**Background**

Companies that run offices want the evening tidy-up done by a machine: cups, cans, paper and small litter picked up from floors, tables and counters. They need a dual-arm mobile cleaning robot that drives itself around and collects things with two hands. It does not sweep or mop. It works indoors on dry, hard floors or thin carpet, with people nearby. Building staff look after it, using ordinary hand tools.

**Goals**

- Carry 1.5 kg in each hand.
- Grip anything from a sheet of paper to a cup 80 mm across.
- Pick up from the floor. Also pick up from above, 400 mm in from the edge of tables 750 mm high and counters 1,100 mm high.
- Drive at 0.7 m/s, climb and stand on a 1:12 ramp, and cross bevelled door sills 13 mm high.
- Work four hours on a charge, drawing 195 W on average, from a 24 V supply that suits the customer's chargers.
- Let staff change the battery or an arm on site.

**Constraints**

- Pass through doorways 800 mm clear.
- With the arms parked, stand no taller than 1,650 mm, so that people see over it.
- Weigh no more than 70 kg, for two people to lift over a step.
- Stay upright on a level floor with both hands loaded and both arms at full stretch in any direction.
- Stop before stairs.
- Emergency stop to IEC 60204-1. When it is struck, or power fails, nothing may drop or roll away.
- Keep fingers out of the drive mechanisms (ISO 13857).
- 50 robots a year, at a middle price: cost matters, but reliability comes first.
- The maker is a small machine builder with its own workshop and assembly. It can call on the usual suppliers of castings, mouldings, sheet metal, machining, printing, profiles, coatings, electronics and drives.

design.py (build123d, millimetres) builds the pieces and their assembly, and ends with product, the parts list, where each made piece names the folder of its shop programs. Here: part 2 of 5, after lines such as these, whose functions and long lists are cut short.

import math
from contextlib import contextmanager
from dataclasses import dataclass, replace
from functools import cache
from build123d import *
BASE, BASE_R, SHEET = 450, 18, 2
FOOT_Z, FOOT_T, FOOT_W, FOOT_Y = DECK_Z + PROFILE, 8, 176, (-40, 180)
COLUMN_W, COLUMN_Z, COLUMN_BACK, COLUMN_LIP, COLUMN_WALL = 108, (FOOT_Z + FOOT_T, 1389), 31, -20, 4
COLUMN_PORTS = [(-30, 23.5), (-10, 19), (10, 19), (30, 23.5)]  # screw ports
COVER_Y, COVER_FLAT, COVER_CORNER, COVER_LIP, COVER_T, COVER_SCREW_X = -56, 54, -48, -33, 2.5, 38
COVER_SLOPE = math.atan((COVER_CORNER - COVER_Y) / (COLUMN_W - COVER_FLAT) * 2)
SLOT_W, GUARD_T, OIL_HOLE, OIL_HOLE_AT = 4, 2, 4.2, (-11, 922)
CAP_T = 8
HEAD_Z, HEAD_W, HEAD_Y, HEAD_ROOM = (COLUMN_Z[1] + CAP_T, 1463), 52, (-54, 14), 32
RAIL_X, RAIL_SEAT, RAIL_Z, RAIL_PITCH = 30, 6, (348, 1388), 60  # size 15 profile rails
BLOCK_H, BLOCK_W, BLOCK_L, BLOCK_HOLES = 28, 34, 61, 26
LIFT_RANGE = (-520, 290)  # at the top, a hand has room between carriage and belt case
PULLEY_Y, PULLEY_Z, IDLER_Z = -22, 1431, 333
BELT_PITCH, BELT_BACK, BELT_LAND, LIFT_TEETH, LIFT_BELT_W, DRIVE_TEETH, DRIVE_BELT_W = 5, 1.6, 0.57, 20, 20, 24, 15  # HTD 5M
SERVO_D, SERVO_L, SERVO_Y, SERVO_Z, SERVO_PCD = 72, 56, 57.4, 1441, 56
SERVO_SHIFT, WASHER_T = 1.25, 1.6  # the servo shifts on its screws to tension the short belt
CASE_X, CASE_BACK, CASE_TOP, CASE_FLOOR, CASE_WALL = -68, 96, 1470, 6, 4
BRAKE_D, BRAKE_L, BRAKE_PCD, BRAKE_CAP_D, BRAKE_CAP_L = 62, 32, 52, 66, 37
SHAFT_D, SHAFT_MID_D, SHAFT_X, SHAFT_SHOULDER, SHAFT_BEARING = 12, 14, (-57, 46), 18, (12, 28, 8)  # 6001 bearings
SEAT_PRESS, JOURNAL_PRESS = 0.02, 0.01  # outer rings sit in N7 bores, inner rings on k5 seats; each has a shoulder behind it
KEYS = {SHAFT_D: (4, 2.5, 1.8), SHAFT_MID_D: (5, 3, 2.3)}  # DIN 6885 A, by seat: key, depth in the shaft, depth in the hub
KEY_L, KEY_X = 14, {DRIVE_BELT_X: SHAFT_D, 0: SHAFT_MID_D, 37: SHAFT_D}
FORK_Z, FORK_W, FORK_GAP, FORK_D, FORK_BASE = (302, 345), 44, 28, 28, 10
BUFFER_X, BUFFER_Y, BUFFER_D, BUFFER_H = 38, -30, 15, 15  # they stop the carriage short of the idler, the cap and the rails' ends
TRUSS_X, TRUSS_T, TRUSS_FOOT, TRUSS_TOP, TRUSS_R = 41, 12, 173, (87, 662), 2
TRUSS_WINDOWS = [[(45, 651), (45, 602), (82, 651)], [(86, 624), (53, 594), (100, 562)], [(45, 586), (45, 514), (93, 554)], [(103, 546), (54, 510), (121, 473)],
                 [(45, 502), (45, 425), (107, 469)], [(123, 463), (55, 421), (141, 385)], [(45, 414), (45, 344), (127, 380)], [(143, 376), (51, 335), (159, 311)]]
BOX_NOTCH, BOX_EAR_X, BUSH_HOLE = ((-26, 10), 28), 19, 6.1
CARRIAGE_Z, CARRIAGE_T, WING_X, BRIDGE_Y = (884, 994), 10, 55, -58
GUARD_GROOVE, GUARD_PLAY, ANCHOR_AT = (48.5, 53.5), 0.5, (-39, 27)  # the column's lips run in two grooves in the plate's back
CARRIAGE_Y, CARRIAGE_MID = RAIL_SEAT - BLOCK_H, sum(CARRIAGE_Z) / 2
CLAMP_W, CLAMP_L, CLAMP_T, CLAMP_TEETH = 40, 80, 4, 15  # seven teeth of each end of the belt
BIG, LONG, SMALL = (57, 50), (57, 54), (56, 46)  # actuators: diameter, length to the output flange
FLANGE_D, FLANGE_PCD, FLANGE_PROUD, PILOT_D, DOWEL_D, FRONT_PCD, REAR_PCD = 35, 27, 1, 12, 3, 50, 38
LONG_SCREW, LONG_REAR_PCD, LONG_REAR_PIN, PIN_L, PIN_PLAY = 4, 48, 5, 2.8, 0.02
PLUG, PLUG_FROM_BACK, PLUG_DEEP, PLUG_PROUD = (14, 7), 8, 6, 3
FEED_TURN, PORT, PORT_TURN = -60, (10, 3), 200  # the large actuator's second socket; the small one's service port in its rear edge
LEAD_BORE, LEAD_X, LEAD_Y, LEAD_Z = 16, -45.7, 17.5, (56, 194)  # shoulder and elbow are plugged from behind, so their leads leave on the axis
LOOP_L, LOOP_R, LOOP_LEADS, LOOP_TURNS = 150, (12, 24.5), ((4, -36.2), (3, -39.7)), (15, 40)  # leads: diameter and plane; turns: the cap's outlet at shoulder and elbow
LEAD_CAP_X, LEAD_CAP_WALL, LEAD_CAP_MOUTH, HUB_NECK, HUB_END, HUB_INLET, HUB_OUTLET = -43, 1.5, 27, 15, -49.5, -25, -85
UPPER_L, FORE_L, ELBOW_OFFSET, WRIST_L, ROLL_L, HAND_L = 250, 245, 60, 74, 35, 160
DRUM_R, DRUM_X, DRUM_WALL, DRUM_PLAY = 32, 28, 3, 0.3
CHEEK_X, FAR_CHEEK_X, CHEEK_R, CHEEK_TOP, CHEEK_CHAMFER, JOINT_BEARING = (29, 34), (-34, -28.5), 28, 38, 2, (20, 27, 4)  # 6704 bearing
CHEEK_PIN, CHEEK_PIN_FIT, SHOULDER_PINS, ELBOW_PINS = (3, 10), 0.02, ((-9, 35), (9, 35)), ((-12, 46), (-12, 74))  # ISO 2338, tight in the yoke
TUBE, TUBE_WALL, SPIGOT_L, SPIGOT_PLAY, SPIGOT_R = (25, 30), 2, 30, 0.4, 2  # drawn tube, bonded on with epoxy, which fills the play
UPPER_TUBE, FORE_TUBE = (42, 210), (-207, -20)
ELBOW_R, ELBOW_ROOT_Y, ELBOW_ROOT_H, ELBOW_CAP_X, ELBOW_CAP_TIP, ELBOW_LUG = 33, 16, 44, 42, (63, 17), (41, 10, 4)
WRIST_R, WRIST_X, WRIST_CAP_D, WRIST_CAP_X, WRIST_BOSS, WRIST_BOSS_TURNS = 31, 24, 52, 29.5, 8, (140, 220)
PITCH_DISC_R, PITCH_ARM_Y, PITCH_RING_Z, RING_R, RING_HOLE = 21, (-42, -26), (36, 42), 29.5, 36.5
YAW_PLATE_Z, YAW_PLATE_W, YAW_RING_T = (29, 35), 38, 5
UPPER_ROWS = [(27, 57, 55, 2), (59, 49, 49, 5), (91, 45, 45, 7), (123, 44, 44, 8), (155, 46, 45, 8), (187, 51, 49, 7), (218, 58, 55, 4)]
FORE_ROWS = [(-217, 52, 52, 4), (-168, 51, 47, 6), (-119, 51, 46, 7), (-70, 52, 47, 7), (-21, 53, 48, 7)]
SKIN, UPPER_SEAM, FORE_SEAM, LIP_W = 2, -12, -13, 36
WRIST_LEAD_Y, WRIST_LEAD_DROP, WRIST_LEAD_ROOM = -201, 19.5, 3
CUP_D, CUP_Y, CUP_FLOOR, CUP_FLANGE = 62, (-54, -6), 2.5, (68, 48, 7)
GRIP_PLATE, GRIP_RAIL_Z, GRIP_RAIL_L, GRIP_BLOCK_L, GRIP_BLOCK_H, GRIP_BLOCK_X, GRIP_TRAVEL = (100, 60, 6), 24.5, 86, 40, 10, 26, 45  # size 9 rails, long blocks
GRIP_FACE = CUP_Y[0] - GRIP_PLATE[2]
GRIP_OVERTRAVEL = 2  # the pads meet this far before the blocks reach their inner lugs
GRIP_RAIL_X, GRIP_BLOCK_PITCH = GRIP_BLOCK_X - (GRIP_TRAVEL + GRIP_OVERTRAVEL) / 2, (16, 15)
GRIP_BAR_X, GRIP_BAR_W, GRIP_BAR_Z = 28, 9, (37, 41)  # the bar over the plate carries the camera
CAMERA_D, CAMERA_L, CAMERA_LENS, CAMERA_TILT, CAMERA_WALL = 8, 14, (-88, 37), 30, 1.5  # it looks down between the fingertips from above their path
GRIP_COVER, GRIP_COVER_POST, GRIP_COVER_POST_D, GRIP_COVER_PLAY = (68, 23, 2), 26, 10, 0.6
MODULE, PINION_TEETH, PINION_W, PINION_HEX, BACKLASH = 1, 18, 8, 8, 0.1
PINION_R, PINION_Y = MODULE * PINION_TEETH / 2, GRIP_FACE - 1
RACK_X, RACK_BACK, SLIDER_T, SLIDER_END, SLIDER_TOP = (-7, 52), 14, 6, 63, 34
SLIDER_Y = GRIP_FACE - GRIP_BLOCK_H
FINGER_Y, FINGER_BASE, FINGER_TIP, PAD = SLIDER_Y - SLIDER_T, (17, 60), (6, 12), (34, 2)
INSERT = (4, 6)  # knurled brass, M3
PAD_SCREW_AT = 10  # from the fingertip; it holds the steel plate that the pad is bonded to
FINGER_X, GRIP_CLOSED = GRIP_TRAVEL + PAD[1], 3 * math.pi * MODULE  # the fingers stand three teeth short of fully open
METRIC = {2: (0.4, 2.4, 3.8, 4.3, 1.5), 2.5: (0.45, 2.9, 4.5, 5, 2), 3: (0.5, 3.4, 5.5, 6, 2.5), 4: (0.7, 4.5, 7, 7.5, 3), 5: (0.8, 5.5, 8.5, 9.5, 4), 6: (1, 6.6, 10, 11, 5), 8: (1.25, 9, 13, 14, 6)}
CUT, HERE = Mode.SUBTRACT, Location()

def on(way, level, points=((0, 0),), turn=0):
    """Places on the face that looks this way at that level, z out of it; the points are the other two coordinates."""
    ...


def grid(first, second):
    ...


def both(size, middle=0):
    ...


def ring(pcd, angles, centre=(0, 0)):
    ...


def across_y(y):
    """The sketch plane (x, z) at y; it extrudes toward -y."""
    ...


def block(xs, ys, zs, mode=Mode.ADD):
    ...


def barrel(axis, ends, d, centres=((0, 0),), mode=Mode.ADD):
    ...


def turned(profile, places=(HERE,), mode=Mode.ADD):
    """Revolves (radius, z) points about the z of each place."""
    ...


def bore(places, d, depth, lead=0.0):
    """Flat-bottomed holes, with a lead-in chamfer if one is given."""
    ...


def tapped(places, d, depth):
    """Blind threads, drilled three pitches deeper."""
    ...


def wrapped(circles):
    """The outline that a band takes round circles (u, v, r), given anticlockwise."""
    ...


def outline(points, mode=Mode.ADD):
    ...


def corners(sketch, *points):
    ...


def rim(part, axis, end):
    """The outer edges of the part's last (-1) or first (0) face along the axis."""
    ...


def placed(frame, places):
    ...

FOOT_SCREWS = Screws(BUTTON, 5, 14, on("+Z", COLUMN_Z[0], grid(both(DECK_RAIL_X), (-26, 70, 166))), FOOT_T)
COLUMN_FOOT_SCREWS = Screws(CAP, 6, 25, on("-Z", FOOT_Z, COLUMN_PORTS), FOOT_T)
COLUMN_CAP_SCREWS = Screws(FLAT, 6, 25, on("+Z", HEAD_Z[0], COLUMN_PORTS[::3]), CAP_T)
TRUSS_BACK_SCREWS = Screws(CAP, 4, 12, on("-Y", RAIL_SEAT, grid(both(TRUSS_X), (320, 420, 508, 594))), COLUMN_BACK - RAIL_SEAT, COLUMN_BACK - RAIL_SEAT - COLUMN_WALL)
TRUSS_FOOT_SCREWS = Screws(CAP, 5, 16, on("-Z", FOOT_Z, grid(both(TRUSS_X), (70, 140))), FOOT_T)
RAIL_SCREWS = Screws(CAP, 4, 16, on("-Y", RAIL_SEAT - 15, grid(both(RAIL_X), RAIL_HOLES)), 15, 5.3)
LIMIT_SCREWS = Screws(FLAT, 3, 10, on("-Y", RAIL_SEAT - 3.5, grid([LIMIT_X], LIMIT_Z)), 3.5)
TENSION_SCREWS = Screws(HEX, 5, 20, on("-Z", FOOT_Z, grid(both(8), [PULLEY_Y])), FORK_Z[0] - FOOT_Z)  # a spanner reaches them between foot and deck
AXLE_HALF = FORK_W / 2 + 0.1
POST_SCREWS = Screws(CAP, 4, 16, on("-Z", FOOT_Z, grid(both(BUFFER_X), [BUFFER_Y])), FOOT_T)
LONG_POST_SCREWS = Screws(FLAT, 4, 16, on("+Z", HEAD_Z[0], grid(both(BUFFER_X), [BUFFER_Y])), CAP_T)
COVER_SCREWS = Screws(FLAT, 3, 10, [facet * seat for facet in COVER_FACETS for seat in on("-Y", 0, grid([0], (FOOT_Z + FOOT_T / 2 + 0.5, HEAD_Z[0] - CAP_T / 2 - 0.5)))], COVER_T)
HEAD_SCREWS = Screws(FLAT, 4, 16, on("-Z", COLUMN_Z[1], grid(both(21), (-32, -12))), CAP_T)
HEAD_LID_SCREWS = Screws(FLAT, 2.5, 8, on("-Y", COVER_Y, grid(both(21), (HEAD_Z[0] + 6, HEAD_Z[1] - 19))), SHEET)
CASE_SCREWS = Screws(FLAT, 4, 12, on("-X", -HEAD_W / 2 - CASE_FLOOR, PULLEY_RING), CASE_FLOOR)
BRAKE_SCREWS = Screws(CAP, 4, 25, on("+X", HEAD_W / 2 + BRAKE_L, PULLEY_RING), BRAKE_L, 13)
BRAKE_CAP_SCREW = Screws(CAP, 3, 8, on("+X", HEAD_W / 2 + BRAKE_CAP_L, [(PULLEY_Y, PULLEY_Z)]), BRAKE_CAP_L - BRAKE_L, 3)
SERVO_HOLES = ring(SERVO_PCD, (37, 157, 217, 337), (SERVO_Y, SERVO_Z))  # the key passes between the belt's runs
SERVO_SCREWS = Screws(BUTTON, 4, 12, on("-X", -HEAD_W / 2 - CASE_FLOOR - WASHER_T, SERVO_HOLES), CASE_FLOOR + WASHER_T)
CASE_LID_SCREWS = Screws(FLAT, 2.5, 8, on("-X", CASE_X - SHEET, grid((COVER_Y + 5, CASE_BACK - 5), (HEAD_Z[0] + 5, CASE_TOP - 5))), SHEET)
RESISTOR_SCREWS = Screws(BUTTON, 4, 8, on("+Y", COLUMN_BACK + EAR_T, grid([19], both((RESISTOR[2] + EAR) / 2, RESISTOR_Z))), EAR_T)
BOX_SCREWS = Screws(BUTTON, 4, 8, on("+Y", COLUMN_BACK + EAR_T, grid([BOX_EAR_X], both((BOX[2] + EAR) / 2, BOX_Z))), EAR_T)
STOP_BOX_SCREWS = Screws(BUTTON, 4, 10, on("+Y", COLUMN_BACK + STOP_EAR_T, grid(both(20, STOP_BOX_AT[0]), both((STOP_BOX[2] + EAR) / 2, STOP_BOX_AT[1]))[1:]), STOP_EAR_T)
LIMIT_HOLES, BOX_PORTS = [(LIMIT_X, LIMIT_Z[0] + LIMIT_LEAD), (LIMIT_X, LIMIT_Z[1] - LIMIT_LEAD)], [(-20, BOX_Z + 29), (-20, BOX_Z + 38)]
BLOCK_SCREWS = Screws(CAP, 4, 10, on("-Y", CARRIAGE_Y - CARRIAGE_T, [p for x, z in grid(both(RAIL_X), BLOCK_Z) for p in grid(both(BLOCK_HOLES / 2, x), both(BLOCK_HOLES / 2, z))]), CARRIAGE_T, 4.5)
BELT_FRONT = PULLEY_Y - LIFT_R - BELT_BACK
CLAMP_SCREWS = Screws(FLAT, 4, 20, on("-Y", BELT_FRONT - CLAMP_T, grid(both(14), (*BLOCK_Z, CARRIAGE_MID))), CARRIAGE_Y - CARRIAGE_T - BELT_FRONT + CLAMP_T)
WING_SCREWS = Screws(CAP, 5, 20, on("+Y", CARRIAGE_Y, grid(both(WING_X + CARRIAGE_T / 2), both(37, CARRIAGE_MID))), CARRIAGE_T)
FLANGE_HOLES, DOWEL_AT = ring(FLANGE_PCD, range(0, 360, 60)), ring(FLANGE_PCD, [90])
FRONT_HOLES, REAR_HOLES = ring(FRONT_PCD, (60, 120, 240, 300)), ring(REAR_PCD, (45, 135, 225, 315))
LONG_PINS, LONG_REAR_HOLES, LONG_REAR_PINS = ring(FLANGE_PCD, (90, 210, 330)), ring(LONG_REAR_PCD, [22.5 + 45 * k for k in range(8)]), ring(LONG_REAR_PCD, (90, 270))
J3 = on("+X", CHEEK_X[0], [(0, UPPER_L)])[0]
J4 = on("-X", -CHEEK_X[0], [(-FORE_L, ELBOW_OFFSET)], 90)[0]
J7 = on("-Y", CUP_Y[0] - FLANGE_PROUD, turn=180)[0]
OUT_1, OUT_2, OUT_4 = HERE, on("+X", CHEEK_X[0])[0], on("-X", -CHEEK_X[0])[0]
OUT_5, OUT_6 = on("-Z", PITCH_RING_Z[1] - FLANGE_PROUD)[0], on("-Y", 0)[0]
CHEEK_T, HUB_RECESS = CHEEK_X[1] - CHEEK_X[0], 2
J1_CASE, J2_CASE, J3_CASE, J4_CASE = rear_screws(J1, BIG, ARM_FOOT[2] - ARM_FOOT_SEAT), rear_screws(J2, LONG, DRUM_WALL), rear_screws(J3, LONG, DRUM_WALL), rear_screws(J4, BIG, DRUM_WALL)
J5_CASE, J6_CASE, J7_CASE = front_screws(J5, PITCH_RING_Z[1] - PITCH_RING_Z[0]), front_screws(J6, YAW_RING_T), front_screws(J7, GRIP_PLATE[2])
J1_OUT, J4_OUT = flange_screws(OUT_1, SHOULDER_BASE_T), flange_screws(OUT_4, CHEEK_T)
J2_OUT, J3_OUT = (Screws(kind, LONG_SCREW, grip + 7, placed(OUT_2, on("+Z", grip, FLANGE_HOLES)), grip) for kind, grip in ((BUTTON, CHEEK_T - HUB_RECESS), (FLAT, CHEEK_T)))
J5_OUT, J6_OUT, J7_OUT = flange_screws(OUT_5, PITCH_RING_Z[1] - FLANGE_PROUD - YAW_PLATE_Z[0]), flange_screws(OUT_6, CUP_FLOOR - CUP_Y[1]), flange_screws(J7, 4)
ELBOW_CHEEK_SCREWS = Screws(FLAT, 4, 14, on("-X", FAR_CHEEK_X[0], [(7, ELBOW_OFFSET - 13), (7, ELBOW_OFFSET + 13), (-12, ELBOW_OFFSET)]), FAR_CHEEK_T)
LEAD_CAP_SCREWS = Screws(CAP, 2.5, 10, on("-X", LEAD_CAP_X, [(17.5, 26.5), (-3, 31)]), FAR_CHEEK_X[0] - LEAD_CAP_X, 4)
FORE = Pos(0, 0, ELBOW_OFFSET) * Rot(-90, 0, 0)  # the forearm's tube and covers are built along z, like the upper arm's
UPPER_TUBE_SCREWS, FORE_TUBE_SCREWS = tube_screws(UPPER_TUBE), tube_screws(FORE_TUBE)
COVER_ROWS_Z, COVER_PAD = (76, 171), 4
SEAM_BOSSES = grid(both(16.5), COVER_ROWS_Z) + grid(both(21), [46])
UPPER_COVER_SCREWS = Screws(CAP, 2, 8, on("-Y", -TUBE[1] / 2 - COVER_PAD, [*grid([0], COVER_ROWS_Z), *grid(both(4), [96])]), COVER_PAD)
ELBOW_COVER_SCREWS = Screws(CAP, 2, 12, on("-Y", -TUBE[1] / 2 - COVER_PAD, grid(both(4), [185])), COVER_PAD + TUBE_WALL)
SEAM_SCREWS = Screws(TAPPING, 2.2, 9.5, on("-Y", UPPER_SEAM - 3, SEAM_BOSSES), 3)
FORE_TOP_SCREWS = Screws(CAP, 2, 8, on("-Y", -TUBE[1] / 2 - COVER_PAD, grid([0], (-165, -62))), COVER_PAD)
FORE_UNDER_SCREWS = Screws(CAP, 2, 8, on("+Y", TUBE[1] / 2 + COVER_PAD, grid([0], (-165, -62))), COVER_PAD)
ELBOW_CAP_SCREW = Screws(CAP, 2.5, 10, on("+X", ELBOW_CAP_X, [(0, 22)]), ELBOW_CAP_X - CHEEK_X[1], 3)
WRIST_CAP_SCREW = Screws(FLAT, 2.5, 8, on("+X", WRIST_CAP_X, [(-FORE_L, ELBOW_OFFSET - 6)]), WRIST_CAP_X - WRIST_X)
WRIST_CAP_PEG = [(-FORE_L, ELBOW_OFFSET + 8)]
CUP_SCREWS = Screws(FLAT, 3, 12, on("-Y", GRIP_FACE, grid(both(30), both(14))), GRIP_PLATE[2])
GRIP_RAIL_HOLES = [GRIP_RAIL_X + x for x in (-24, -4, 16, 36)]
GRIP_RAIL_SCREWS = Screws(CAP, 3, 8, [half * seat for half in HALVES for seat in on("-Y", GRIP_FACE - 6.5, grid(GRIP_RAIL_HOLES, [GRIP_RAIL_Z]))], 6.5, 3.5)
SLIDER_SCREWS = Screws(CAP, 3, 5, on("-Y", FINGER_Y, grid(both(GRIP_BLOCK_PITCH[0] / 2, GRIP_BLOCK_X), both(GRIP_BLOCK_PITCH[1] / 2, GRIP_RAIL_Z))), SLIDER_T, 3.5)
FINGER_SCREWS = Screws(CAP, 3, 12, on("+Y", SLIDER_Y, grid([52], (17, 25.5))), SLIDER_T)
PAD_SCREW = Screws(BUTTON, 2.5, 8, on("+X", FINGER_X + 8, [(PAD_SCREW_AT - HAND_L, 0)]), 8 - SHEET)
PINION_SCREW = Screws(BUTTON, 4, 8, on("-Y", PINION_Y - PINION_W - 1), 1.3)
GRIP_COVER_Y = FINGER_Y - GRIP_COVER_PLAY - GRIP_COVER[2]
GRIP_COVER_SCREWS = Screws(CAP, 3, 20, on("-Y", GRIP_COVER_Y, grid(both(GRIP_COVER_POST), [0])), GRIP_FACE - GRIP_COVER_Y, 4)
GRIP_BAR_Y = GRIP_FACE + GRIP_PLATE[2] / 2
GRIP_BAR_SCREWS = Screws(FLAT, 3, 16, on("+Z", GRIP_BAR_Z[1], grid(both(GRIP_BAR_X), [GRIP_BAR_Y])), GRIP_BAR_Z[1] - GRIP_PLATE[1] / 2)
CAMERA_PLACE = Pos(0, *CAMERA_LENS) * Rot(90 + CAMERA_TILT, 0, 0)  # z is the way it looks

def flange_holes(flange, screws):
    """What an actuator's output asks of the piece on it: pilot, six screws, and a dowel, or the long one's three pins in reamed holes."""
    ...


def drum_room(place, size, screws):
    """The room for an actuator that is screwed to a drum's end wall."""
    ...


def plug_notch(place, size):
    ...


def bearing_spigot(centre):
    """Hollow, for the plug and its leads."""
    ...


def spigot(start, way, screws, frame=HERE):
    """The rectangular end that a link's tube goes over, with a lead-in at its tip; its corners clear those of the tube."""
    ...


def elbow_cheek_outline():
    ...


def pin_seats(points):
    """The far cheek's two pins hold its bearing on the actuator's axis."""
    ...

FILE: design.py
def make_lead_hub():
    """The plug's shell and its grip. The leads come in by the neck, and are soldered to the spiral's cores and potted; the spiral leaves by the nose of the collar, which the cap keeps home."""
    (r, _), (d, _), wall = LOOP_R, LOOP_LEADS[0], LEAD_CAP_WALL
    first, last, nose = FAR_CHEEK_X[0] - 0.3, LEAD_CAP_X + wall + 0.3, d / 2 + 0.2
    with BuildPart() as hub:
        barrel("X", (PLUG_PROUD - DRUM_X - 0.3, first), LEAD_BORE - 0.4)
        barrel("X", (last, HUB_END), HUB_NECK)
        with BuildSketch(Plane.YZ.offset(last)):
            add(wrapped([(0, 0, r - d / 2), (r, -4, nose + wall)]), rotation=HUB_OUTLET)
        extrude(amount=first - last)
        with BuildSketch(Plane.YZ.offset(last)):
            add(wrapped([(0, 0, 4), (r, -4, nose), (r + wall, 0, nose)]), rotation=HUB_OUTLET)
        extrude(amount=first - last, mode=CUT)
        barrel("X", (-DRUM_X, HUB_END + wall), HUB_NECK - 2 * wall, mode=CUT)
        block((-DRUM_X, 0), both(PLUG[1] / 2 + 0.05), both(PLUG[0]), CUT)
        with Locations(Rot(HUB_INLET, 0, 0) * Pos(LEAD_X, HUB_NECK / 2)):
            Box(2 * nose, HUB_NECK, sum(d for d, _ in LOOP_LEADS) + 0.6, mode=CUT)
    return hub.part


def make_lead_cap():
    """Houses the spiral. Its two screws press a rib on the leads in the outlet."""
    face, wall, r, half = FAR_CHEEK_X[0], LEAD_CAP_WALL, LOOP_R[1], LOOP_LEADS[0][0] / 2
    bosses, roof = [(seat.position.Y, seat.position.Z, 3.8) for seat in LEAD_CAP_SCREWS.seats], LEAD_CAP_X + LEAD_CAP_WALL
    with BuildPart() as cap:
        with BuildSketch(Plane.YZ.offset(LEAD_CAP_X)):
            add(wrapped([(0, 0, r + half + wall), (r + half, LEAD_CAP_MOUTH - wall, wall), *bosses]))
        extrude(amount=face - LEAD_CAP_X)
        fillet(rim(cap, Axis.X, 0), 1)
        barrel("X", (face, roof), 2 * (r + half), mode=CUT)
        block((face, roof), both(half, r), (0, LEAD_CAP_MOUTH + 5), CUT)
        block((roof, roof + 0.6), both(half, r), both(2, LEAD_CAP_MOUTH - 6))
        barrel("X", (face, LEAD_CAP_X), HUB_NECK + 1, mode=CUT)
        with Locations(Rot(120, 0, 0) * Pos(face, r)):  # the incoming leads are pushed through this slit
            Box(20, 2 * r, 3.5, mode=CUT)
        LEAD_CAP_SCREWS.clear()
    return cap.part


def link_tube(ends, screws, covers):
    with BuildPart() as tube:
        with BuildSketch(Plane.XY.offset(ends[0])):
            RectangleRounded(*TUBE, TUBE_WALL)
            Rectangle(TUBE[0] - 2 * TUBE_WALL, TUBE[1] - 2 * TUBE_WALL, mode=CUT)
        extrude(amount=ends[1] - ends[0])
        screws.clear()
        for pattern in covers:
            pattern.clear() if pattern.grip > COVER_PAD else pattern.tap(TUBE_WALL)
    return tube.part


def make_upper_arm_tube():
    return link_tube(UPPER_TUBE, UPPER_TUBE_SCREWS, [UPPER_COVER_SCREWS, ELBOW_COVER_SCREWS])


def make_forearm_tube():
    return link_tube(FORE_TUBE, FORE_TUBE_SCREWS, [FORE_TOP_SCREWS, FORE_UNDER_SCREWS])


def make_elbow_drum():
    with BuildPart() as drum:
        with BuildSketch(Plane.YZ):
            add(wrapped([(0, UPPER_L, DRUM_R), (-17, UPPER_TUBE[1] + 6, 3), (17, UPPER_TUBE[1] + 6, 3)]))
        extrude(amount=DRUM_X, both=True)
        block(both(19), both(17), (UPPER_TUBE[1], UPPER_TUBE[1] + 3))
        spigot(UPPER_TUBE[1], -1, UPPER_TUBE_SCREWS)
        bearing_spigot((0, UPPER_L))
        drum_room(J3, LONG, J3_CASE)
        ELBOW_COVER_SCREWS.tap()
    return drum.part


def make_elbow_yoke():
    """The driven cheek, the root and the spigot of the forearm, in one."""
    under = ELBOW_OFFSET - ELBOW_ROOT_H / 2
    with BuildPart() as yoke:
        with BuildSketch(Plane.YZ.offset(CHEEK_X[0])):
            add(elbow_cheek_outline())
        extrude(amount=CHEEK_T)
        top, front = under + ELBOW_ROOT_H, FORE_TUBE[1]
        with BuildSketch(Plane.YZ.offset(FAR_CHEEK_X[1])):
            add(wrapped([(front + 4, under + 4, 4), (ELBOW_ROOT_Y - 4, under + 4, 4), (ELBOW_ROOT_Y - 10, top - 10, 10), (front + 4, top - 4, 4)]))
        extrude(amount=CHEEK_X[0] - FAR_CHEEK_X[1])
        spigot(front, -1, FORE_TUBE_SCREWS, FORE)
        flange_holes(OUT_2, J3_OUT)
        bore(on("+X", CHEEK_X[1], [(-2, ELBOW_OFFSET)]), 12, 44)  # lightens the root and clocks the cap
        ELBOW_CHEEK_SCREWS.tap()
        pin_seats(ELBOW_PINS)
        ELBOW_CAP_SCREW.tap(CHEEK_T)
    return yoke.part


def make_elbow_cap():
    tip, radius = ELBOW_CAP_TIP
    shape = lambda less: wrapped([(0, 0, ELBOW_R - less), (-2, tip, radius - less)])
    with BuildPart() as cap:
        with BuildSketch(Plane.YZ.offset(CHEEK_X[1])):
            add(shape(0))
        extrude(amount=ELBOW_CAP_X - CHEEK_X[1])
        fillet(rim(cap, Axis.X, -1), 2)
        reach, wide, thick = ELBOW_LUG  # a fingernail lifts the cap by its lug
        with BuildSketch(Plane.YZ.offset(CHEEK_X[1])):
            add(wrapped([(0, wide / 2 - reach, wide / 2 - 2), (0, -ELBOW_R + 2, wide / 2)]))
        extrude(amount=thick)
        with BuildSketch(Plane.YZ.offset(CHEEK_X[1])):
            add(shape(SKIN))
        extrude(amount=ELBOW_CAP_X - CHEEK_X[1] - SKIN, mode=CUT)
        barrel("X", (CHEEK_X[1], ELBOW_CAP_X - 1), 9, [tuple(ELBOW_CAP_SCREW.seats[0].position)[1:]])
        barrel("X", (CHEEK_X[1] - 3, ELBOW_CAP_X - 1), 11.5, [(-2, ELBOW_OFFSET)])
        ELBOW_CAP_SCREW.clear()
    return cap.part


def make_wrist_drum():
    with BuildPart() as drum:
        with BuildSketch(Plane.YZ.offset(-DRUM_X)):
            add(wrapped([(-FORE_L, ELBOW_OFFSET, WRIST_R), (FORE_TUBE[0] - 6, ELBOW_OFFSET - 15, 3), (FORE_TUBE[0] - 6, ELBOW_OFFSET + 15, 3)]))
        extrude(amount=DRUM_X + WRIST_X)
        with BuildSketch(Plane.YZ.offset(WRIST_X)) as bosses:
            with Locations((-FORE_L, ELBOW_OFFSET)):
                Circle(WRIST_R)
            with Locations(ring(2 * WRIST_R, WRIST_BOSS_TURNS, (-FORE_L, ELBOW_OFFSET))):
                Circle(WRIST_BOSS / 2)
            fillet([v for v in bosses.vertices() if v.X < -FORE_L and abs(math.hypot(v.X + FORE_L, v.Y - ELBOW_OFFSET) - WRIST_R) < 0.01], 6.2)
        extrude(amount=-WRIST_BOSS)
        block(both(16), (FORE_TUBE[0] - 3, FORE_TUBE[0]), both(15, ELBOW_OFFSET))
        spigot(FORE_TUBE[0], 1, FORE_TUBE_SCREWS, FORE)
        drum_room(J4, BIG, J4_CASE)
        plug_notch(J4 * Rot(0, 0, FEED_TURN), BIG)
        WRIST_CAP_SCREW.tap(DRUM_WALL)
        bore(on("+X", WRIST_X, WRIST_CAP_PEG), 4.2, DRUM_WALL)
    return drum.part


def make_wrist_cap():
    with BuildPart() as cap:
        barrel("X", (WRIST_X, WRIST_CAP_X), WRIST_CAP_D, [(-FORE_L, ELBOW_OFFSET)])
        chamfer(rim(cap, Axis.X, -1), 1.5)
        with Locations(Pos(WRIST_CAP_X, -FORE_L - 6, ELBOW_OFFSET + 15) * Rot(25, 0, 0)):
            Box(3, 24, 2, mode=CUT)  # slit
        barrel("X", (WRIST_X - 2, WRIST_X), 3.8, WRIST_CAP_PEG)
        WRIST_CAP_SCREW.clear()
    return cap.part


def link_skin(rows, less=0, past=0):
    """The body that a link's covers are cut from: a loft through chamfered sections."""
    with BuildPart() as skin:
        for k, (z, width, depth, corner) in enumerate(rows):
            with BuildSketch(Plane.XY.offset(z + past * ((k == len(rows) - 1) - (k == 0)))) as section:
                Rectangle(width - 2 * less, depth - 2 * less)
                chamfer(section.vertices(), corner - 0.5 * less)
        loft()
    return skin.part


def cover_pads(screws, rows):
    """Pads that bear on the tube, with the screws sunk in them."""
    with BuildPart(mode=Mode.PRIVATE) as pads:
        turned([(0, 12), (5.5, 12), (5.5, -COVER_PAD), (0, -COVER_PAD)], screws.seats)
    add(pads.part & link_skin(rows, SKIN / 2))
    screws.clear(12)


def upper_cover(ys):
    """The upper arm's skin between two levels of y; lips run on between the cheeks at both ends."""
    first, last = UPPER_ROWS[0][0], UPPER_ROWS[-1][0]
    with BuildPart() as cover:
        add(link_skin(UPPER_ROWS))
        add(link_skin(UPPER_ROWS, SKIN, 1), mode=CUT)
        for side in (1, -1):
            block((side * LIP_W / 2, side * 40), both(40), (first - 1, CHEEK_TOP + 0.5), CUT)
            block((side * LIP_W / 2, side * 40), both(40), (UPPER_TUBE[1] + 2.5, last + 1), CUT)
        with BuildPart(mode=Mode.PRIVATE) as bosses:
            barrel("Y", both(30), 7, SEAM_BOSSES)
        add(bosses.part & link_skin(UPPER_ROWS, SKIN / 2))
        block(both(40), ys, (0, UPPER_L), Mode.INTERSECT)
    return cover.part


def make_upper_arm_front_cover():
    with BuildPart() as cover:
        add(upper_cover((-40, UPPER_SEAM)))
        cover_pads(UPPER_COVER_SCREWS, UPPER_ROWS)
        cover_pads(ELBOW_COVER_SCREWS, UPPER_ROWS)
        SEAM_SCREWS.clear(15)
    return cover.part


def make_upper_arm_rear_cover():
    with BuildPart() as cover:
        add(upper_cover((UPPER_SEAM, 40)))
        SEAM_SCREWS.tap()
        with BuildSketch(Plane.YZ.offset(-40)):  # the lead goes in and out here
            with Locations(grid([LEAD_Y - 1], LEAD_Z)):
                SlotOverall(18, 9, 90)
        extrude(amount=27, mode=CUT)
    return cover.part


def forearm_cover(ys, screws, open_x, open_z):
    with BuildPart() as cover:
        add(link_skin(FORE_ROWS))
        add(link_skin(FORE_ROWS, SKIN, 1), mode=CUT)
        block((-DRUM_X - 2, open_x), both(22.5), (FORE_ROWS[0][0] - 1, open_z), CUT)  # clears the wrist drum's neck
        block(both(40), ys, (-FORE_L, 0), Mode.INTERSECT)
        cover_pads(screws, FORE_ROWS)
    return cover.part


def make_forearm_top_cover():
    with BuildPart() as cover:
        add(forearm_cover((-40, -FORE_SEAM), FORE_TOP_SCREWS, WRIST_X + 1, FORE_TUBE[0] - 2))
        with BuildSketch(Plane.YZ.offset(-40)):  # the lead goes in and out here
            with Locations((0, -52), (0, -178)):
                SlotOverall(34, 9, 90)
        extrude(amount=22, mode=CUT)
    return cover.part


def make_forearm_under_cover():
    """The lead to the hand leaves beside the drum's neck; on the other side the plug's notch makes room for the wall."""
    return forearm_cover((-FORE_SEAM, 40), FORE_UNDER_SCREWS, 0, WRIST_LEAD_Y + WRIST_LEAD_ROOM)


def make_pitch_bracket():
    (under, top), (front, rear), outer = PITCH_RING_Z, PITCH_ARM_Y, -CHEEK_X[1]
    with BuildPart() as bracket:
        with BuildSketch(Plane.YZ.offset(outer)):
            add(wrapped([(0, 0, PITCH_DISC_R), (rear + 10, top, 0), (front, top, 0), (front, under - 12, 0)]))
        extrude(amount=CHEEK_T)
        with BuildSketch(Plane.XY.offset(under)) as plan:
            add(wrapped([(0, -WRIST_L, RING_R), (-8, rear - 6, 6), (outer, rear, 0), (outer, -WRIST_L + 10, 0)]))
            with Locations((outer, rear)):
                Rectangle(CHEEK_T, 8, align=Align.MIN)
            fillet(corners(plan, (outer + CHEEK_T, rear)), 6.2)
            with Locations((0, -WRIST_L)):
                Circle(RING_HOLE / 2, mode=CUT)
        extrude(amount=top - under)
        flange_holes(OUT_4, J4_OUT)
        J5_CASE.clear()
    return bracket.part


def make_yaw_bracket():
    under, top = YAW_PLATE_Z
    face = -ROLL_L + FLANGE_PROUD
    with BuildPart() as bracket:
        with BuildSketch(across_y(face)) as front:
            Circle(RING_R)
            Rectangle(YAW_PLATE_W, top, align=(Align.CENTER, Align.MIN))
            fillet(corners(front, *grid(both(YAW_PLATE_W / 2), [22.5])), 6.2)
            Circle(RING_HOLE / 2, mode=CUT)
        extrude(amount=YAW_RING_T)
        with BuildSketch(Plane.XY.offset(under)):
            Circle(YAW_PLATE_W / 2)
            Rectangle(YAW_PLATE_W, -face, align=(Align.CENTER, Align.MAX))
        extrude(amount=top - under)
        barrel("Z", (top, OUT_5.position.Z), FLANGE_D)
        flange_holes(OUT_5, J5_OUT)
        J6_CASE.clear()
    return bracket.part


def make_gripper_cup():
    mouth, back = CUP_Y
    with BuildPart() as cup:
        barrel("Y", CUP_Y, CUP_D)
        chamfer(rim(cup, Axis.Y, -1), 1)
        barrel("Y", (back, 0), FLANGE_D)
        with BuildSketch(across_y(mouth + CUP_FLANGE[2])) as flange:
            RectangleRounded(*CUP_FLANGE[:2], 5)
            Circle(CUP_D / 2)
            fillet([v for v in flange.vertices() if abs(math.hypot(v.X, v.Y) - CUP_D / 2) < 0.01], 6)
        extrude(amount=CUP_FLANGE[2])
        bore(on("-Y", mouth), SMALL[0] + DRUM_PLAY, back - mouth - CUP_FLOOR, 0.5)
        plug_notch(J7, SMALL)
        flange_holes(OUT_6, J6_OUT)
        CUP_SCREWS.tap(CUP_FLANGE[2])
    return cup.part


def make_gripper_plate():
    with BuildPart() as plate:
        with BuildSketch(across_y(CUP_Y[0])):
            x, z = GRIP_PLATE[0] / 2 - 3, GRIP_PLATE[1] / 2 - 3
            add(wrapped([(x + 1, z, 3), (4 - x, z, 3), (-x, 5, 3), (-x - 1, -z, 3), (x - 4, -z, 3), (x, -5, 3)]))
            Circle(RING_HOLE / 2, mode=CUT)
        extrude(amount=GRIP_PLATE[2])
        ends = both((GRIP_TRAVEL + GRIP_OVERTRAVEL + GRIP_BLOCK_L) / 2 + 2, GRIP_RAIL_X)
        with BuildSketch(across_y(GRIP_FACE)):  # lugs that keep the blocks on their rails
            with Locations([(side * x, side * (GRIP_RAIL_Z - 1.5)) for side in (1, -1) for x in ends]):
                Rectangle(4, 8)
        extrude(amount=GRIP_BLOCK_H - 4)
        J7_CASE.clear()
        CUP_SCREWS.clear()
        GRIP_RAIL_SCREWS.tap(GRIP_PLATE[2])
        GRIP_COVER_SCREWS.tap(GRIP_PLATE[2])
        GRIP_BAR_SCREWS.tap()
    return plate.part


def make_gripper_cover():
    """Keeps fingers and litter out of the teeth; its posts stand between the racks."""
    with BuildPart() as cover:
        with BuildSketch(across_y(GRIP_COVER_Y)):
            RectangleRounded(*GRIP_COVER[:2], 4)
        extrude(amount=-GRIP_COVER[2])
        chamfer(rim(cover, Axis.Y, 0), 0.6)
        barrel("Y", (GRIP_COVER_Y, GRIP_FACE), GRIP_COVER_POST_D, grid(both(GRIP_COVER_POST), [0]))
        GRIP_COVER_SCREWS.clear()
    return cover.part


def make_camera_bar():
    """A bridge on the plate's upper edge; its arm reaches over the slider."""
    (under, top), half, r = GRIP_BAR_Z, GRIP_BAR_X + GRIP_BAR_W / 2, CAMERA_D / 2 + CAMERA_WALL
    with BuildPart() as bar:
        with BuildSketch(across_y(GRIP_BAR_Y)) as face:
            with Locations((0, GRIP_PLATE[1] / 2)):
                Rectangle(2 * half, top - GRIP_PLATE[1] / 2, align=(Align.CENTER, Align.MIN))
            fillet(corners(face, (half, top), (-half, top)), 1)
            with Locations((0, under)):
                RectangleRounded(2 * (half - GRIP_BAR_W), 20, 3, align=(Align.CENTER, Align.MAX), mode=CUT)
        extrude(amount=GRIP_BAR_W / 2, both=True)
        block(both(r - 0.5), (CAMERA_LENS[0] + 4, GRIP_BAR_Y), GRIP_BAR_Z)
        turned([(0, 1), (r - 0.5, 1), (r, 0.5), (r, -CAMERA_L), (0, -CAMERA_L)], [CAMERA_PLACE])
        turned([(0, 1), (CAMERA_D / 2, 1), (CAMERA_D / 2 - 0.8, 0), (CAMERA_D / 2 + 0.1, 0), (CAMERA_D / 2 + 0.1, -2 * CAMERA_L), (0, -2 * CAMERA_L)], [CAMERA_PLACE], CUT)
        GRIP_BAR_SCREWS.clear()
    return bar.part


def make_pinion_hub():
    face = J7.position.Y
    with BuildPart() as hub:
        barrel("Y", (face, face - J7_OUT.grip), FLANGE_D)
        barrel("Y", (face, PINION_Y), 14)
        with BuildSketch(across_y(PINION_Y)):
            RegularPolygon(PINION_HEX / 2 - 0.05, 6, major_radius=False)
        extrude(amount=PINION_W - 0.3)
        bore(on("+Y", face), PILOT_D, 2.5)
        bore(placed(J7, on("-Z", 0, DOWEL_AT)), DOWEL_D + 0.1, J7_OUT.grip)
        J7_OUT.clear()
        bore(PINION_SCREW.mouths, PINION_SCREW.d, PINION_W + 6)
    return hub.part


def make_pinion():
    pressure = math.radians(20)
    base, root, tip = PINION_R * math.cos(pressure), PINION_R - 1.25 * MODULE, PINION_R + MODULE
    involute = lambda a: math.tan(a) - a
    half = lambda r: (math.pi * MODULE / 2 - BACKLASH) / (2 * PINION_R) + involute(pressure) - involute(math.acos(min(base / r, 1)))
    polar = lambda r, a: (r * math.cos(a), r * math.sin(a))
    radii, pitch = (base, (base + tip) / 2, tip), math.tau / PINION_TEETH
    with BuildPart() as pinion:
        with BuildSketch():
            with BuildLine():
                for a in (k * pitch for k in range(PINION_TEETH)):
                    for side in (1, -1):
                        Line(polar(root, a + side * half(base)), polar(base, a + side * half(base)))
                        ThreePointArc([polar(r, a + side * half(r)) for r in radii])
                    ThreePointArc([polar(tip, a + side * half(tip)) for side in (-1, 0, 1)])
                    ThreePointArc(polar(root, a + half(base)), polar(root, a + pitch / 2), polar(root, a + pitch - half(base)))
            make_face()
            RegularPolygon(PINION_HEX / 2, 6, major_radius=False, mode=CUT)
        extrude(amount=PINION_W)
    return pinion.part


def make_finger_rack():
    """The slider that carries a finger, with the rack cut in its edge."""
    tips, roots, slope = PINION_R - MODULE, PINION_R + 1.25 * MODULE, math.tan(math.radians(20))
    with BuildPart() as rack:
        with BuildSketch(across_y(SLIDER_Y)) as face:
            outline([(RACK_X[0], tips), (RACK_X[1], tips), (RACK_X[1] + 3, roots + 0.5), (SLIDER_END, roots + 0.5), (SLIDER_END, SLIDER_TOP + 2), (GRIP_BLOCK_X - 12, SLIDER_TOP + 2), (RACK_X[0], RACK_BACK + 4)])
            fillet([v for v in face.vertices() if v.Y > RACK_BACK], 3)
        extrude(amount=SLIDER_T)
        block(RACK_X, (SLIDER_Y, PINION_Y), (tips, RACK_BACK))
        half = lambda z: math.pi * MODULE / 4 + BACKLASH / 2 + (PINION_R - z) * slope
        with BuildSketch(across_y(PINION_Y)):
            for x in ((k + 0.5) * math.pi * MODULE for k in range(-2, 16)):
                outline([(x - half(tips), tips), (x + half(tips), tips), (x + half(roots), roots), (x - half(roots), roots)])
        extrude(amount=PINION_Y - FINGER_Y, mode=CUT)
        SLIDER_SCREWS.clear()
        FINGER_SCREWS.clear()
    return rack.part


def make_finger():
    with BuildPart() as finger:
        for y, (thick, high) in ((FINGER_Y, FINGER_BASE), (FINGER_Y - 9, FINGER_BASE), (-HAND_L, FINGER_TIP)):
            with BuildSketch(across_y(y)):
                with Locations((FINGER_X + thick / 2, 0)):
                    RectangleRounded(thick, high, 1.5)
        loft(ruled=True)
        with BuildSketch(Plane.YZ.offset(FINGER_X - 1)) as window:
            outline([(FINGER_Y - 11, 23), (FINGER_Y - 11, -23), (FINGER_Y - 48, -11), (FINGER_Y - 48, 11)])
            with Locations((FINGER_Y - 30, 0)):
                Rectangle(4, 60, rotation=30, mode=CUT)
            fillet(window.vertices(), 1.5)
        extrude(amount=FINGER_BASE[0] + 2, mode=CUT)
        block(both(20, FINGER_X), (FINGER_Y, FINGER_Y - 0.8), (-40, PINION_R - 2), CUT)  # passes over the other rack
        block(both(20, FINGER_X), (FINGER_Y, GRIP_COVER_Y - GRIP_COVER_PLAY), both(GRIP_COVER[1] / 2 + GRIP_COVER_PLAY), CUT)  # and over the cover
        bore(FINGER_SCREWS.mouths, INSERT[0], INSERT[1] + 2)
        block(both(SHEET, FINGER_X), (-HAND_L, PAD[0] + 0.2 - HAND_L), both(FINGER_BASE[1]), CUT)  # the step keeps the pad's plate from turning
        turned([(0, 0), (3.5, 0), (3.5, -2), (0, -2)], PAD_SCREW.seats)
        PAD_SCREW.clear()
    return finger.part


def pad_layer(thick, hole):
    with BuildPart() as layer:
        with BuildSketch():
            outline([(0, -4.5), (PAD[0], -15), (PAD[0], 15), (0, 4.5)])
            with Locations((PAD_SCREW_AT, 0)):
                Circle(hole / 2, mode=CUT)
        extrude(amount=thick)
    return layer.part


def make_finger_pad():
    return pad_layer(PAD[1], METRIC[3][1])


def make_pad_plate():
    return pad_layer(SHEET, PAD_SCREW.d)


def side_socket(size):
    block((size[0] / 2 - PLUG_DEEP, size[0] / 2), both(PLUG[0] / 2), both(PLUG[1] / 2, PLUG_FROM_BACK - size[1]), CUT)


def rim_screws(place, r, count):
    """The sunk heads of the screws that hold a bought drive's front ring."""
    turned([(0, 0), (1.9, 0), (1.9, -0.4), (0.7, -0.4), (0.7, -1), (0, -1)], [place * Rot(0, 0, (k + 0.5) * 360 / count) * on("+X", r)[0] for k in range(count)], CUT)


def actuator_case(size):
    r, length = size[0] / 2, size[1]
    face = -FLANGE_PROUD
    with BuildPart() as case:
        seams = [p for z in (face - 7, -length + 14) for p in ((r, z + 0.4), (r - 0.4, z), (r, z - 0.4))]
        turned([(0, -12.05), (19.05, -12.05), (19.05, -8.95), (FLANGE_D / 2 + 0.05, -8.95), (FLANGE_D / 2 + 0.05, face), (r - 0.5, face), (r, face - 0.5), *seams, (r, -length + 1), (r - 1, -length), (0, -length)])
        bore(on("+Z", face, FRONT_HOLES), 3, 7)
        bore(on("-Z", -length, LONG_REAR_HOLES if size == LONG else REAR_HOLES), 3, 7)
        rim_screws(Pos(0, 0, face - 3.5), r, 8)
        side_socket(size)
    return case.part


def actuator_output(screw=3, pins=DOWEL_AT):
    with BuildPart() as output:
        pilot = PILOT_D / 2 - 0.02
        turned([(0, 2), (pilot - 0.3, 2), (pilot, 1.7), (pilot, 0), (FLANGE_D / 2, 0), (FLANGE_D / 2, -9), (19, -9), (19, -12), (0, -12)])
        barrel("Z", (0, PIN_L), DOWEL_D - PIN_PLAY, pins)
        bore(on("+Z", 0, FLANGE_HOLES), screw, 8.5)
        bore(on("+Z", 2), 3, 8)
    return output.part


def make_large_actuator_case():
    with BuildPart() as case:
        add(actuator_case(BIG))
        with Locations(Rot(0, 0, FEED_TURN)):
            side_socket(BIG)
    return case.part

def make_long_actuator_case():
    with BuildPart() as case:
        add(actuator_case(LONG))
        block(both(PLUG[1] / 2), both(PLUG[0] / 2), (-LONG[1], PLUG_DEEP - LONG[1]), CUT)  # its second socket
        barrel("Z", (-LONG[1], -LONG[1] - PIN_L), LONG_REAR_PIN - PIN_PLAY, LONG_REAR_PINS)
    return case.part


def make_small_actuator_case():
    with BuildPart() as case:
        add(actuator_case(SMALL))
        with Locations(Rot(0, 0, PORT_TURN)):
            block(both(PORT[1], SMALL[0] / 2), both(PORT[0] / 2), both(PORT[1], -SMALL[1]), CUT)
    return case.part


def make_large_actuator_output():
    return actuator_output()


def make_long_actuator_output():
    return actuator_output(LONG_SCREW, LONG_PINS)


def make_small_actuator_output():
    return actuator_output()


def make_actuator_plug():
    with BuildPart() as plug:
        block((-PLUG_DEEP, PLUG_PROUD), both(PLUG[0] / 2), both(PLUG[1] / 2))
        chamfer(plug.edges().filter_by(Axis.X).group_by(Axis.Y)[0], 1.5)  # the key
    return plug.part


def guide_rail(length, width, high, waist, holes, hole, head, sunk):
    """A profile rail along x, its underside on z = 0."""
    with BuildPart() as rail:
        with BuildSketch(Plane.YZ):
            half = [(width / 2, 0), (width / 2, 0.45 * high), (waist / 2, 0.55 * high), (waist / 2, 0.7 * high), (width / 2, 0.8 * high), (width / 2, high)]
            outline(half + [(-y, z) for y, z in half[::-1]])
        extrude(amount=length / 2, both=True)
        bore(on("+Z", high, grid(holes, [0])), hole, high)
        bore(on("+Z", high, grid(holes, [0])), head, sunk)
    return rail.part


def guide_block(size, gap, rail, holes, d, deep):
    (length, width, top), (wide, high, waist) = size, rail
    with BuildPart() as carriage:
        block(both(length / 2), both(width / 2), (gap, top))
        with BuildSketch(Plane.YZ):
            half = [(wide / 2 + 0.03, 0), (wide / 2 + 0.03, 0.45 * high), (waist / 2 + 0.03, 0.55 * high), (waist / 2 + 0.03, 0.7 * high), (wide / 2 + 0.03, 0.8 * high), (wide / 2 + 0.03, high + 0.2)]
            outline(half + [(-y, z) for y, z in half[::-1]])
        extrude(amount=length, both=True, mode=CUT)
        bore(on("+Z", top, holes), d, deep)
    return carriage.part


GRIP_BLOCK_HOLES, LIFT_BLOCK_HOLES = grid(*(both(pitch / 2) for pitch in GRIP_BLOCK_PITCH)), grid(both(BLOCK_HOLES / 2), both(BLOCK_HOLES / 2))


def make_gripper_rail():
    return guide_rail(GRIP_RAIL_L, 9, 6.5, 7.4, [x - GRIP_RAIL_X for x in GRIP_RAIL_HOLES], 3.5, 6, 3.5)


def make_gripper_block():
    return guide_block((GRIP_BLOCK_L, 20, GRIP_BLOCK_H), 2, (9, 6.5, 7.4), GRIP_BLOCK_HOLES, 3, 3.2)


def make_camera():
    """Its face is on z = 0."""
    r = CAMERA_D / 2
    with BuildPart() as camera:
        turned([(0, -0.4), (r - 1.5, -0.4), (r - 1, 0), (r, 0), (r, -CAMERA_L), (0, -CAMERA_L)])
    return camera.part


# ---------------------------------------------------------------- profiles
def groove(slot):
    """A T-slot's outline; the profile's face is on v = 0 and the metal below it."""
    opening, lip, inside, upright, deep, _ = slot
    half = [(opening / 2, 0), (opening / 2, -lip), (inside / 2, -lip), (inside / 2, -upright), (inside / 2 - deep + upright, -deep)]
    return Face(Wire.make_polygon([(-u, v) for u, v in half] + half[::-1]))


def slotted_section(cell, columns, rows, slot):
    """A T-slot profile of square cells, hollow between its cores."""
    width, high, deep = cell * columns, cell * rows, slot[4]
    us, vs = [(k + 0.5) * cell - width / 2 for k in range(columns)], [(k + 0.5) * cell - high / 2 for k in range(rows)]
    with BuildSketch() as section:
        RectangleRounded(width, high, 1.5)
        for turn, far, places in ((0, high, us), (180, high, us), (90, width, vs), (270, width, vs)):
            add([Rot(0, 0, turn) * Pos(u, far / 2) * groove(slot) for u in places], mode=CUT)
        with Locations(grid(us, vs)):
            Circle(slot[5] / 2, mode=CUT)
        for turn, far in ((0, high), (90, width))[:rows * (columns > 1)]:
            half = [(5, far / 2 - 2.5), (5, far / 2 - 6.5), (9, far / 2 - deep - 1.5)]
            quarter = half + [(u, -v) for u, v in half[::-1]]
            Polygon(*[(-u, v) for u, v in quarter], *quarter[::-1], align=None, rotation=turn, mode=CUT)
    return section.sketch


def column_section():
    half, back, seat = COLUMN_W / 2, COLUMN_BACK, RAIL_SEAT
    with BuildSketch() as section:
        with Locations((0, (COLUMN_LIP + back) / 2)):
            RectangleRounded(COLUMN_W, back - COLUMN_LIP, 1)
        with Locations((0, seat)):
            Rectangle(COLUMN_W - 2 * COLUMN_WALL, 40, align=(Align.CENTER, Align.MAX), mode=CUT)
        with Locations((0, seat + 6)):
            RectangleRounded(91, back - COLUMN_WALL - seat - 6, 1, align=(Align.CENTER, Align.MIN), mode=CUT)
        with Locations(COLUMN_PORTS[1:3]):
            Rectangle(3, 18)
        with Locations(COLUMN_PORTS):
            Circle(5)
            Circle(2.5, mode=CUT)
        for side in (1, -1):
            add(Pos(side * half, 16) * Rot(0, 0, -90 * side) * groove((5.2, 1.8, 11, 3.3, 6, 0)), mode=CUT)
            with Locations((side * (half - COLUMN_WALL + GUARD_T / 2), COVER_LIP + SLOT_W)):
                RectangleRounded(GUARD_T, COLUMN_LIP - COVER_LIP, 0.5, align=(Align.CENTER, Align.MIN))
    return section.sketch


def cover_inside(x):
    """The inner side of the cover's facet, from the end of its flat out to x."""
    start = COVER_FLAT / 2 - COVER_T * math.tan(COVER_SLOPE / 2)
    return [(u, COVER_Y + COVER_T + (u - start) * math.tan(COVER_SLOPE)) for u in (start, x)]


def cover_section():
    inside = COLUMN_W / 2 - COVER_T
    outer = [(COLUMN_W / 2, COVER_LIP), (COLUMN_W / 2, COVER_CORNER), (COVER_FLAT / 2, COVER_Y)]
    inner = [*cover_inside(inside), (inside, COVER_LIP)]
    mirrored = lambda points: [(-u, v) for u, v in points[::-1]]
    with BuildSketch() as section:
        outline(outer + mirrored(outer) + mirrored(inner) + inner)
        fillet(section.vertices(), 0.8)
    return section.sketch


# ---------------------------------------------------------------- column, head and carriage
def make_column():
    with BuildPart() as column:
        with BuildSketch(Plane.XY.offset(COLUMN_Z[0])):
            add(column_section())
        extrude(amount=COLUMN_Z[1] - COLUMN_Z[0])
        for screws in (COLUMN_FOOT_SCREWS, COLUMN_CAP_SCREWS):
            screws.tap(20)
        for screws in (RAIL_SCREWS, LIMIT_SCREWS):
            screws.tap(6)
        for screws in (RESISTOR_SCREWS, BOX_SCREWS, STOP_BOX_SCREWS):
            screws.tap(COLUMN_WALL)
        TRUSS_BACK_SCREWS.clear()
        bore(on("-Y", RAIL_SEAT, LIMIT_HOLES), BUSH_HOLE, 6)  # leads of the limit switches
        bore(on("+Y", COLUMN_BACK, BOX_PORTS), BUSH_HOLE, COLUMN_WALL)
        bore(on("+X", COLUMN_W / 2, [OIL_HOLE_AT]) + on("-X", -COLUMN_W / 2, [OIL_HOLE_AT]), OIL_HOLE, COLUMN_WALL)  # the rails are oiled through these
    return column.part


def make_column_cover():
    with BuildPart() as cover:
        with BuildSketch(Plane.XY.offset(FOOT_Z)):
            add(cover_section())
        extrude(amount=HEAD_Z[0] - FOOT_Z)
        COVER_SCREWS.clear()
    return cover.part


def column_nose():
    """The front of the foot and of the cap, which the cover is screwed to."""
    x = COLUMN_W / 2 - COLUMN_WALL
    side = [*cover_inside(x), (x, COVER_LIP + 1)]
    return [(-u, v) for u, v in side[::-1]] + side


def make_column_foot():
    (front, rear), half, notch = FOOT_Y, FOOT_W / 2, COLUMN_W / 2 + 3
    with BuildPart() as foot:
        with BuildSketch(Plane.XY.offset(FOOT_Z)) as plan:
            side = [(notch, COVER_LIP + 1), (notch, front), (half, front), (half, rear)]
            outline(column_nose() + side + [(-x, y) for x, y in side[::-1]])
            fillet([v for v in plan.vertices() if abs(v.X) > half - 1], 4)
            with Locations((0, 105)):
                RectangleRounded(50, 110, 10, mode=CUT)
        extrude(amount=FOOT_T)
        for screws in (FOOT_SCREWS, COLUMN_FOOT_SCREWS, TRUSS_FOOT_SCREWS, TENSION_SCREWS, POST_SCREWS):
            screws.clear()
        COVER_SCREWS.tap()
    return foot.part


def make_column_cap():
    half = COLUMN_W / 2
    with BuildPart() as cap:
        with BuildSketch(Plane.XY.offset(COLUMN_Z[1])):
            outline(column_nose() + [(half, COVER_LIP + 1), (half, COLUMN_BACK), (-half, COLUMN_BACK), (-half, COVER_LIP + 1)])
            with Locations((0, COVER_Y)):
                RectangleRounded(26, 126, 4, mode=CUT)  # both runs of the belt pass here
        extrude(amount=CAP_T)
        for screws in (COLUMN_CAP_SCREWS, HEAD_SCREWS, LONG_POST_SCREWS):
            screws.clear()
        COVER_SCREWS.tap()
    return cap.part


def make_truss():
    with BuildPart() as truss:
        with BuildSketch(Plane.YZ.offset(TRUSS_X)) as side:
            outline([(COLUMN_BACK, COLUMN_Z[0]), (TRUSS_FOOT, COLUMN_Z[0]), TRUSS_TOP, (COLUMN_BACK, TRUSS_TOP[1])])
            fillet(corners(side, TRUSS_TOP), 6)
            with BuildSketch(mode=CUT) as windows:
                for window in TRUSS_WINDOWS:
                    outline(window)
                fillet(windows.vertices(), TRUSS_R)
        extrude(amount=TRUSS_T / 2, both=True)
        TRUSS_BACK_SCREWS.tap()
        TRUSS_FOOT_SCREWS.tap()
    return truss.part


def make_head_block():
    with BuildPart() as head:
        block(both(HEAD_W / 2), HEAD_Y, HEAD_Z)
        with BuildSketch(Plane.XY.offset(HEAD_Z[0])):
            with Locations((0, HEAD_Y[0])):
                RectangleRounded(HEAD_ROOM, 124, 8.5)
        extrude(amount=HEAD_Z[1] - HEAD_Z[0] - 4, mode=CUT)
        for way, x in (("+X", HEAD_W / 2), ("-X", -HEAD_W / 2)):  # one bore; the brake and the belt case keep the bearings in it
            bore(on(way, x, [(PULLEY_Y, PULLEY_Z)]), SHAFT_BEARING[1] - SEAT_PRESS, HEAD_W / 2, 0.5)
        for screws in (HEAD_SCREWS, HEAD_LID_SCREWS):
            screws.tap()
        for screws in (CASE_SCREWS, BRAKE_SCREWS):
            screws.tap((HEAD_W - HEAD_ROOM) / 2)
    return head.part


def make_head_lid():
    with BuildPart() as lid:
        block(both(HEAD_W / 2), (COVER_Y, HEAD_Y[0]), HEAD_Z)
        HEAD_LID_SCREWS.clear()
    return lid.part


def case_outline():
    with BuildSketch() as side:
        with Locations(((COVER_Y + CASE_BACK) / 2, (HEAD_Z[0] + CASE_TOP) / 2)):
            RectangleRounded(CASE_BACK - COVER_Y, CASE_TOP - HEAD_Z[0], 2)
    return side.sketch


def make_belt_case():
    floor = -HEAD_W / 2 - CASE_FLOOR
    with BuildPart() as case:
        with BuildSketch(Plane.YZ.offset(CASE_X)):
            add(case_outline())
        extrude(amount=-HEAD_W / 2 - CASE_X)
        with BuildSketch(Plane.YZ.offset(CASE_X)):
            with Locations(((COVER_Y + CASE_BACK) / 2, (HEAD_Z[0] + CASE_TOP) / 2)):
                RectangleRounded(CASE_BACK - COVER_Y - 2 * CASE_WALL, CASE_TOP - HEAD_Z[0] - 2 * CASE_WALL, 16)
        extrude(amount=floor - CASE_X, mode=CUT)
        bore(on("-X", floor, [(PULLEY_Y, PULLEY_Z)]), SHAFT_BEARING[1] - 3, CASE_FLOOR)
        bore(on("-X", floor, [(SERVO_Y, SERVO_Z)]), 30 + 2 * SERVO_SHIFT, CASE_FLOOR)
        bore(on("-X", floor, SERVO_HOLES), SERVO_SCREWS.d + 2 * SERVO_SHIFT, CASE_FLOOR)
        CASE_SCREWS.clear()
        CASE_LID_SCREWS.tap()
    return case.part


def make_belt_case_lid():
    with BuildPart() as lid:
        with BuildSketch(Plane.YZ.offset(CASE_X)):
            add(case_outline())
        extrude(amount=-SHEET)
        CASE_LID_SCREWS.clear()
    return lid.part


def make_brake_cap():
    r = BRAKE_CAP_D / 2
    with BuildPart() as cap:
        turned([(0, BRAKE_CAP_L), (r - 1, BRAKE_CAP_L), (r, BRAKE_CAP_L - 1), (r, 0.5), (BRAKE_D / 2 + 0.3, 0.5), (BRAKE_D / 2 + 0.3, BRAKE_CAP_L - 2), (8, BRAKE_CAP_L - 2), (8, BRAKE_L), (0, BRAKE_L)], [PULLEY_SIDE])
        BRAKE_CAP_SCREW.clear()
        block((HEAD_W / 2, HEAD_W / 2 + 14), (PULLEY_Y, PULLEY_Y + r), both(4, PULLEY_Z), CUT)  # the brake's lead
    return cap.part


def make_lift_shaft():
    """Along z, which is the robot's x."""
    (start, end), r, mid = SHAFT_X, (SHAFT_D + JOURNAL_PRESS) / 2, SHAFT_MID_D / 2 - 0.01
    with BuildPart() as shaft:
        turned([(0, start), (r - 0.5, start), (r, start + 0.5), (r, -SHAFT_SHOULDER), (mid, -SHAFT_SHOULDER), (mid, SHAFT_SHOULDER), (r, SHAFT_SHOULDER), (r, end - 0.5), (r - 0.5, end), (0, end)])
        for z, d in KEY_X.items():
            with BuildSketch(Plane.YZ.offset(key_seat(d))):
                with Locations((0, z)):
                    SlotOverall(KEY_L, KEYS[d][0], 90)
            extrude(amount=KEYS[d][0], mode=CUT)
        tapped(on("-Z", start), 5, 12)
    return shaft.part


def key_seat(d):
    return d / 2 - KEYS[d][1]


def hub_keyway(d):
    block((0, d / 2 + KEYS[d][2]), both(KEYS[d][0] / 2), both(60), CUT)


def make_idler_fork():
    with BuildPart() as fork:
        with BuildSketch(across_y(PULLEY_Y)):
            with Locations((0, FORK_Z[0])):
                Rectangle(FORK_W, FORK_Z[1] - FORK_Z[0], align=(Align.CENTER, Align.MIN))
            with Locations((0, FORK_Z[0] + FORK_BASE)):
                RectangleRounded(FORK_GAP, 60, 5.5, align=(Align.CENTER, Align.MIN), mode=CUT)
        extrude(amount=FORK_D / 2, both=True)
        barrel("X", both(FORK_W), SHAFT_D, [(PULLEY_Y, IDLER_Z)], CUT)
        TENSION_SCREWS.tap(FORK_BASE)
    return fork.part


def make_idler_axle():
    r, half = SHAFT_D / 2 - 0.015, AXLE_HALF
    with BuildPart() as axle:
        turned([(0, -half), (r - 0.5, -half), (r, 0.5 - half), (r, half - 0.5), (r - 0.5, half), (0, half)])
        tapped(on("-Z", -half) + on("+Z", half), 5, 12)
    return axle.part


BUFFER_POST_L = CARRIAGE_Z[0] + LIFT_RANGE[0] - BUFFER_H - COLUMN_Z[0]
LONG_POST_L = COLUMN_Z[1] - BUFFER_H - CARRIAGE_Z[1] - LIFT_RANGE[1]


def buffer_post(length):
    r = BUFFER_D / 2
    with BuildPart() as post:
        turned([(0, 0), (r - 0.5, 0), (r, 0.5), (r, length - 0.5), (r - 0.5, length), (0, length)])
        tapped(on("-Z", 0) + on("+Z", length), 4, 10)
    return post.part


def make_buffer_post():
    return buffer_post(BUFFER_POST_L)


def make_long_buffer_post():
    """Hangs under the column's cap."""
    return buffer_post(LONG_POST_L)


def make_carriage_plate():
    """Its necks pass through the column's slots."""
    with BuildPart() as plate:
        block(both(WING_X + CARRIAGE_T), (CARRIAGE_Y - CARRIAGE_T, CARRIAGE_Y), CARRIAGE_Z)
        for side in (1, -1):
            block([side * x for x in GUARD_GROOVE], (COVER_LIP + SLOT_W - GUARD_PLAY, CARRIAGE_Y), CARRIAGE_Z, CUT)
        BLOCK_SCREWS.clear()
        CLAMP_SCREWS.tap(CARRIAGE_T)
        WING_SCREWS.clear()
    return plate.part


def make_belt_block():
    with BuildPart() as clamp:
        with BuildSketch(across_y(CARRIAGE_Y - CARRIAGE_T)):
            with Locations((0, CARRIAGE_MID)):
                RectangleRounded(CLAMP_W, CLAMP_L, 3)
        extrude(amount=CARRIAGE_Y - CARRIAGE_T - BELT_FRONT - BELT_BACK)
        with BuildSketch(across_y(BELT_FRONT + BELT_BACK)):  # gaps for the belt's teeth
            with Locations(grid([0], [CARRIAGE_MID + (k - CLAMP_TEETH // 2) * BELT_PITCH for k in range(CLAMP_TEETH)])):
                SlotOverall(LIFT_BELT_W + 2, 3.2)
        extrude(amount=-2.2, mode=CUT)
        CLAMP_SCREWS.clear()
    return clamp.part


def make_belt_clamp():
    with BuildPart() as clamp:
        with BuildSketch(across_y(BELT_FRONT)):
            with Locations((0, CARRIAGE_MID)):
                RectangleRounded(CLAMP_W, CLAMP_L, 3)
        extrude(amount=CLAMP_T)
        CLAMP_SCREWS.clear()
    return clamp.part
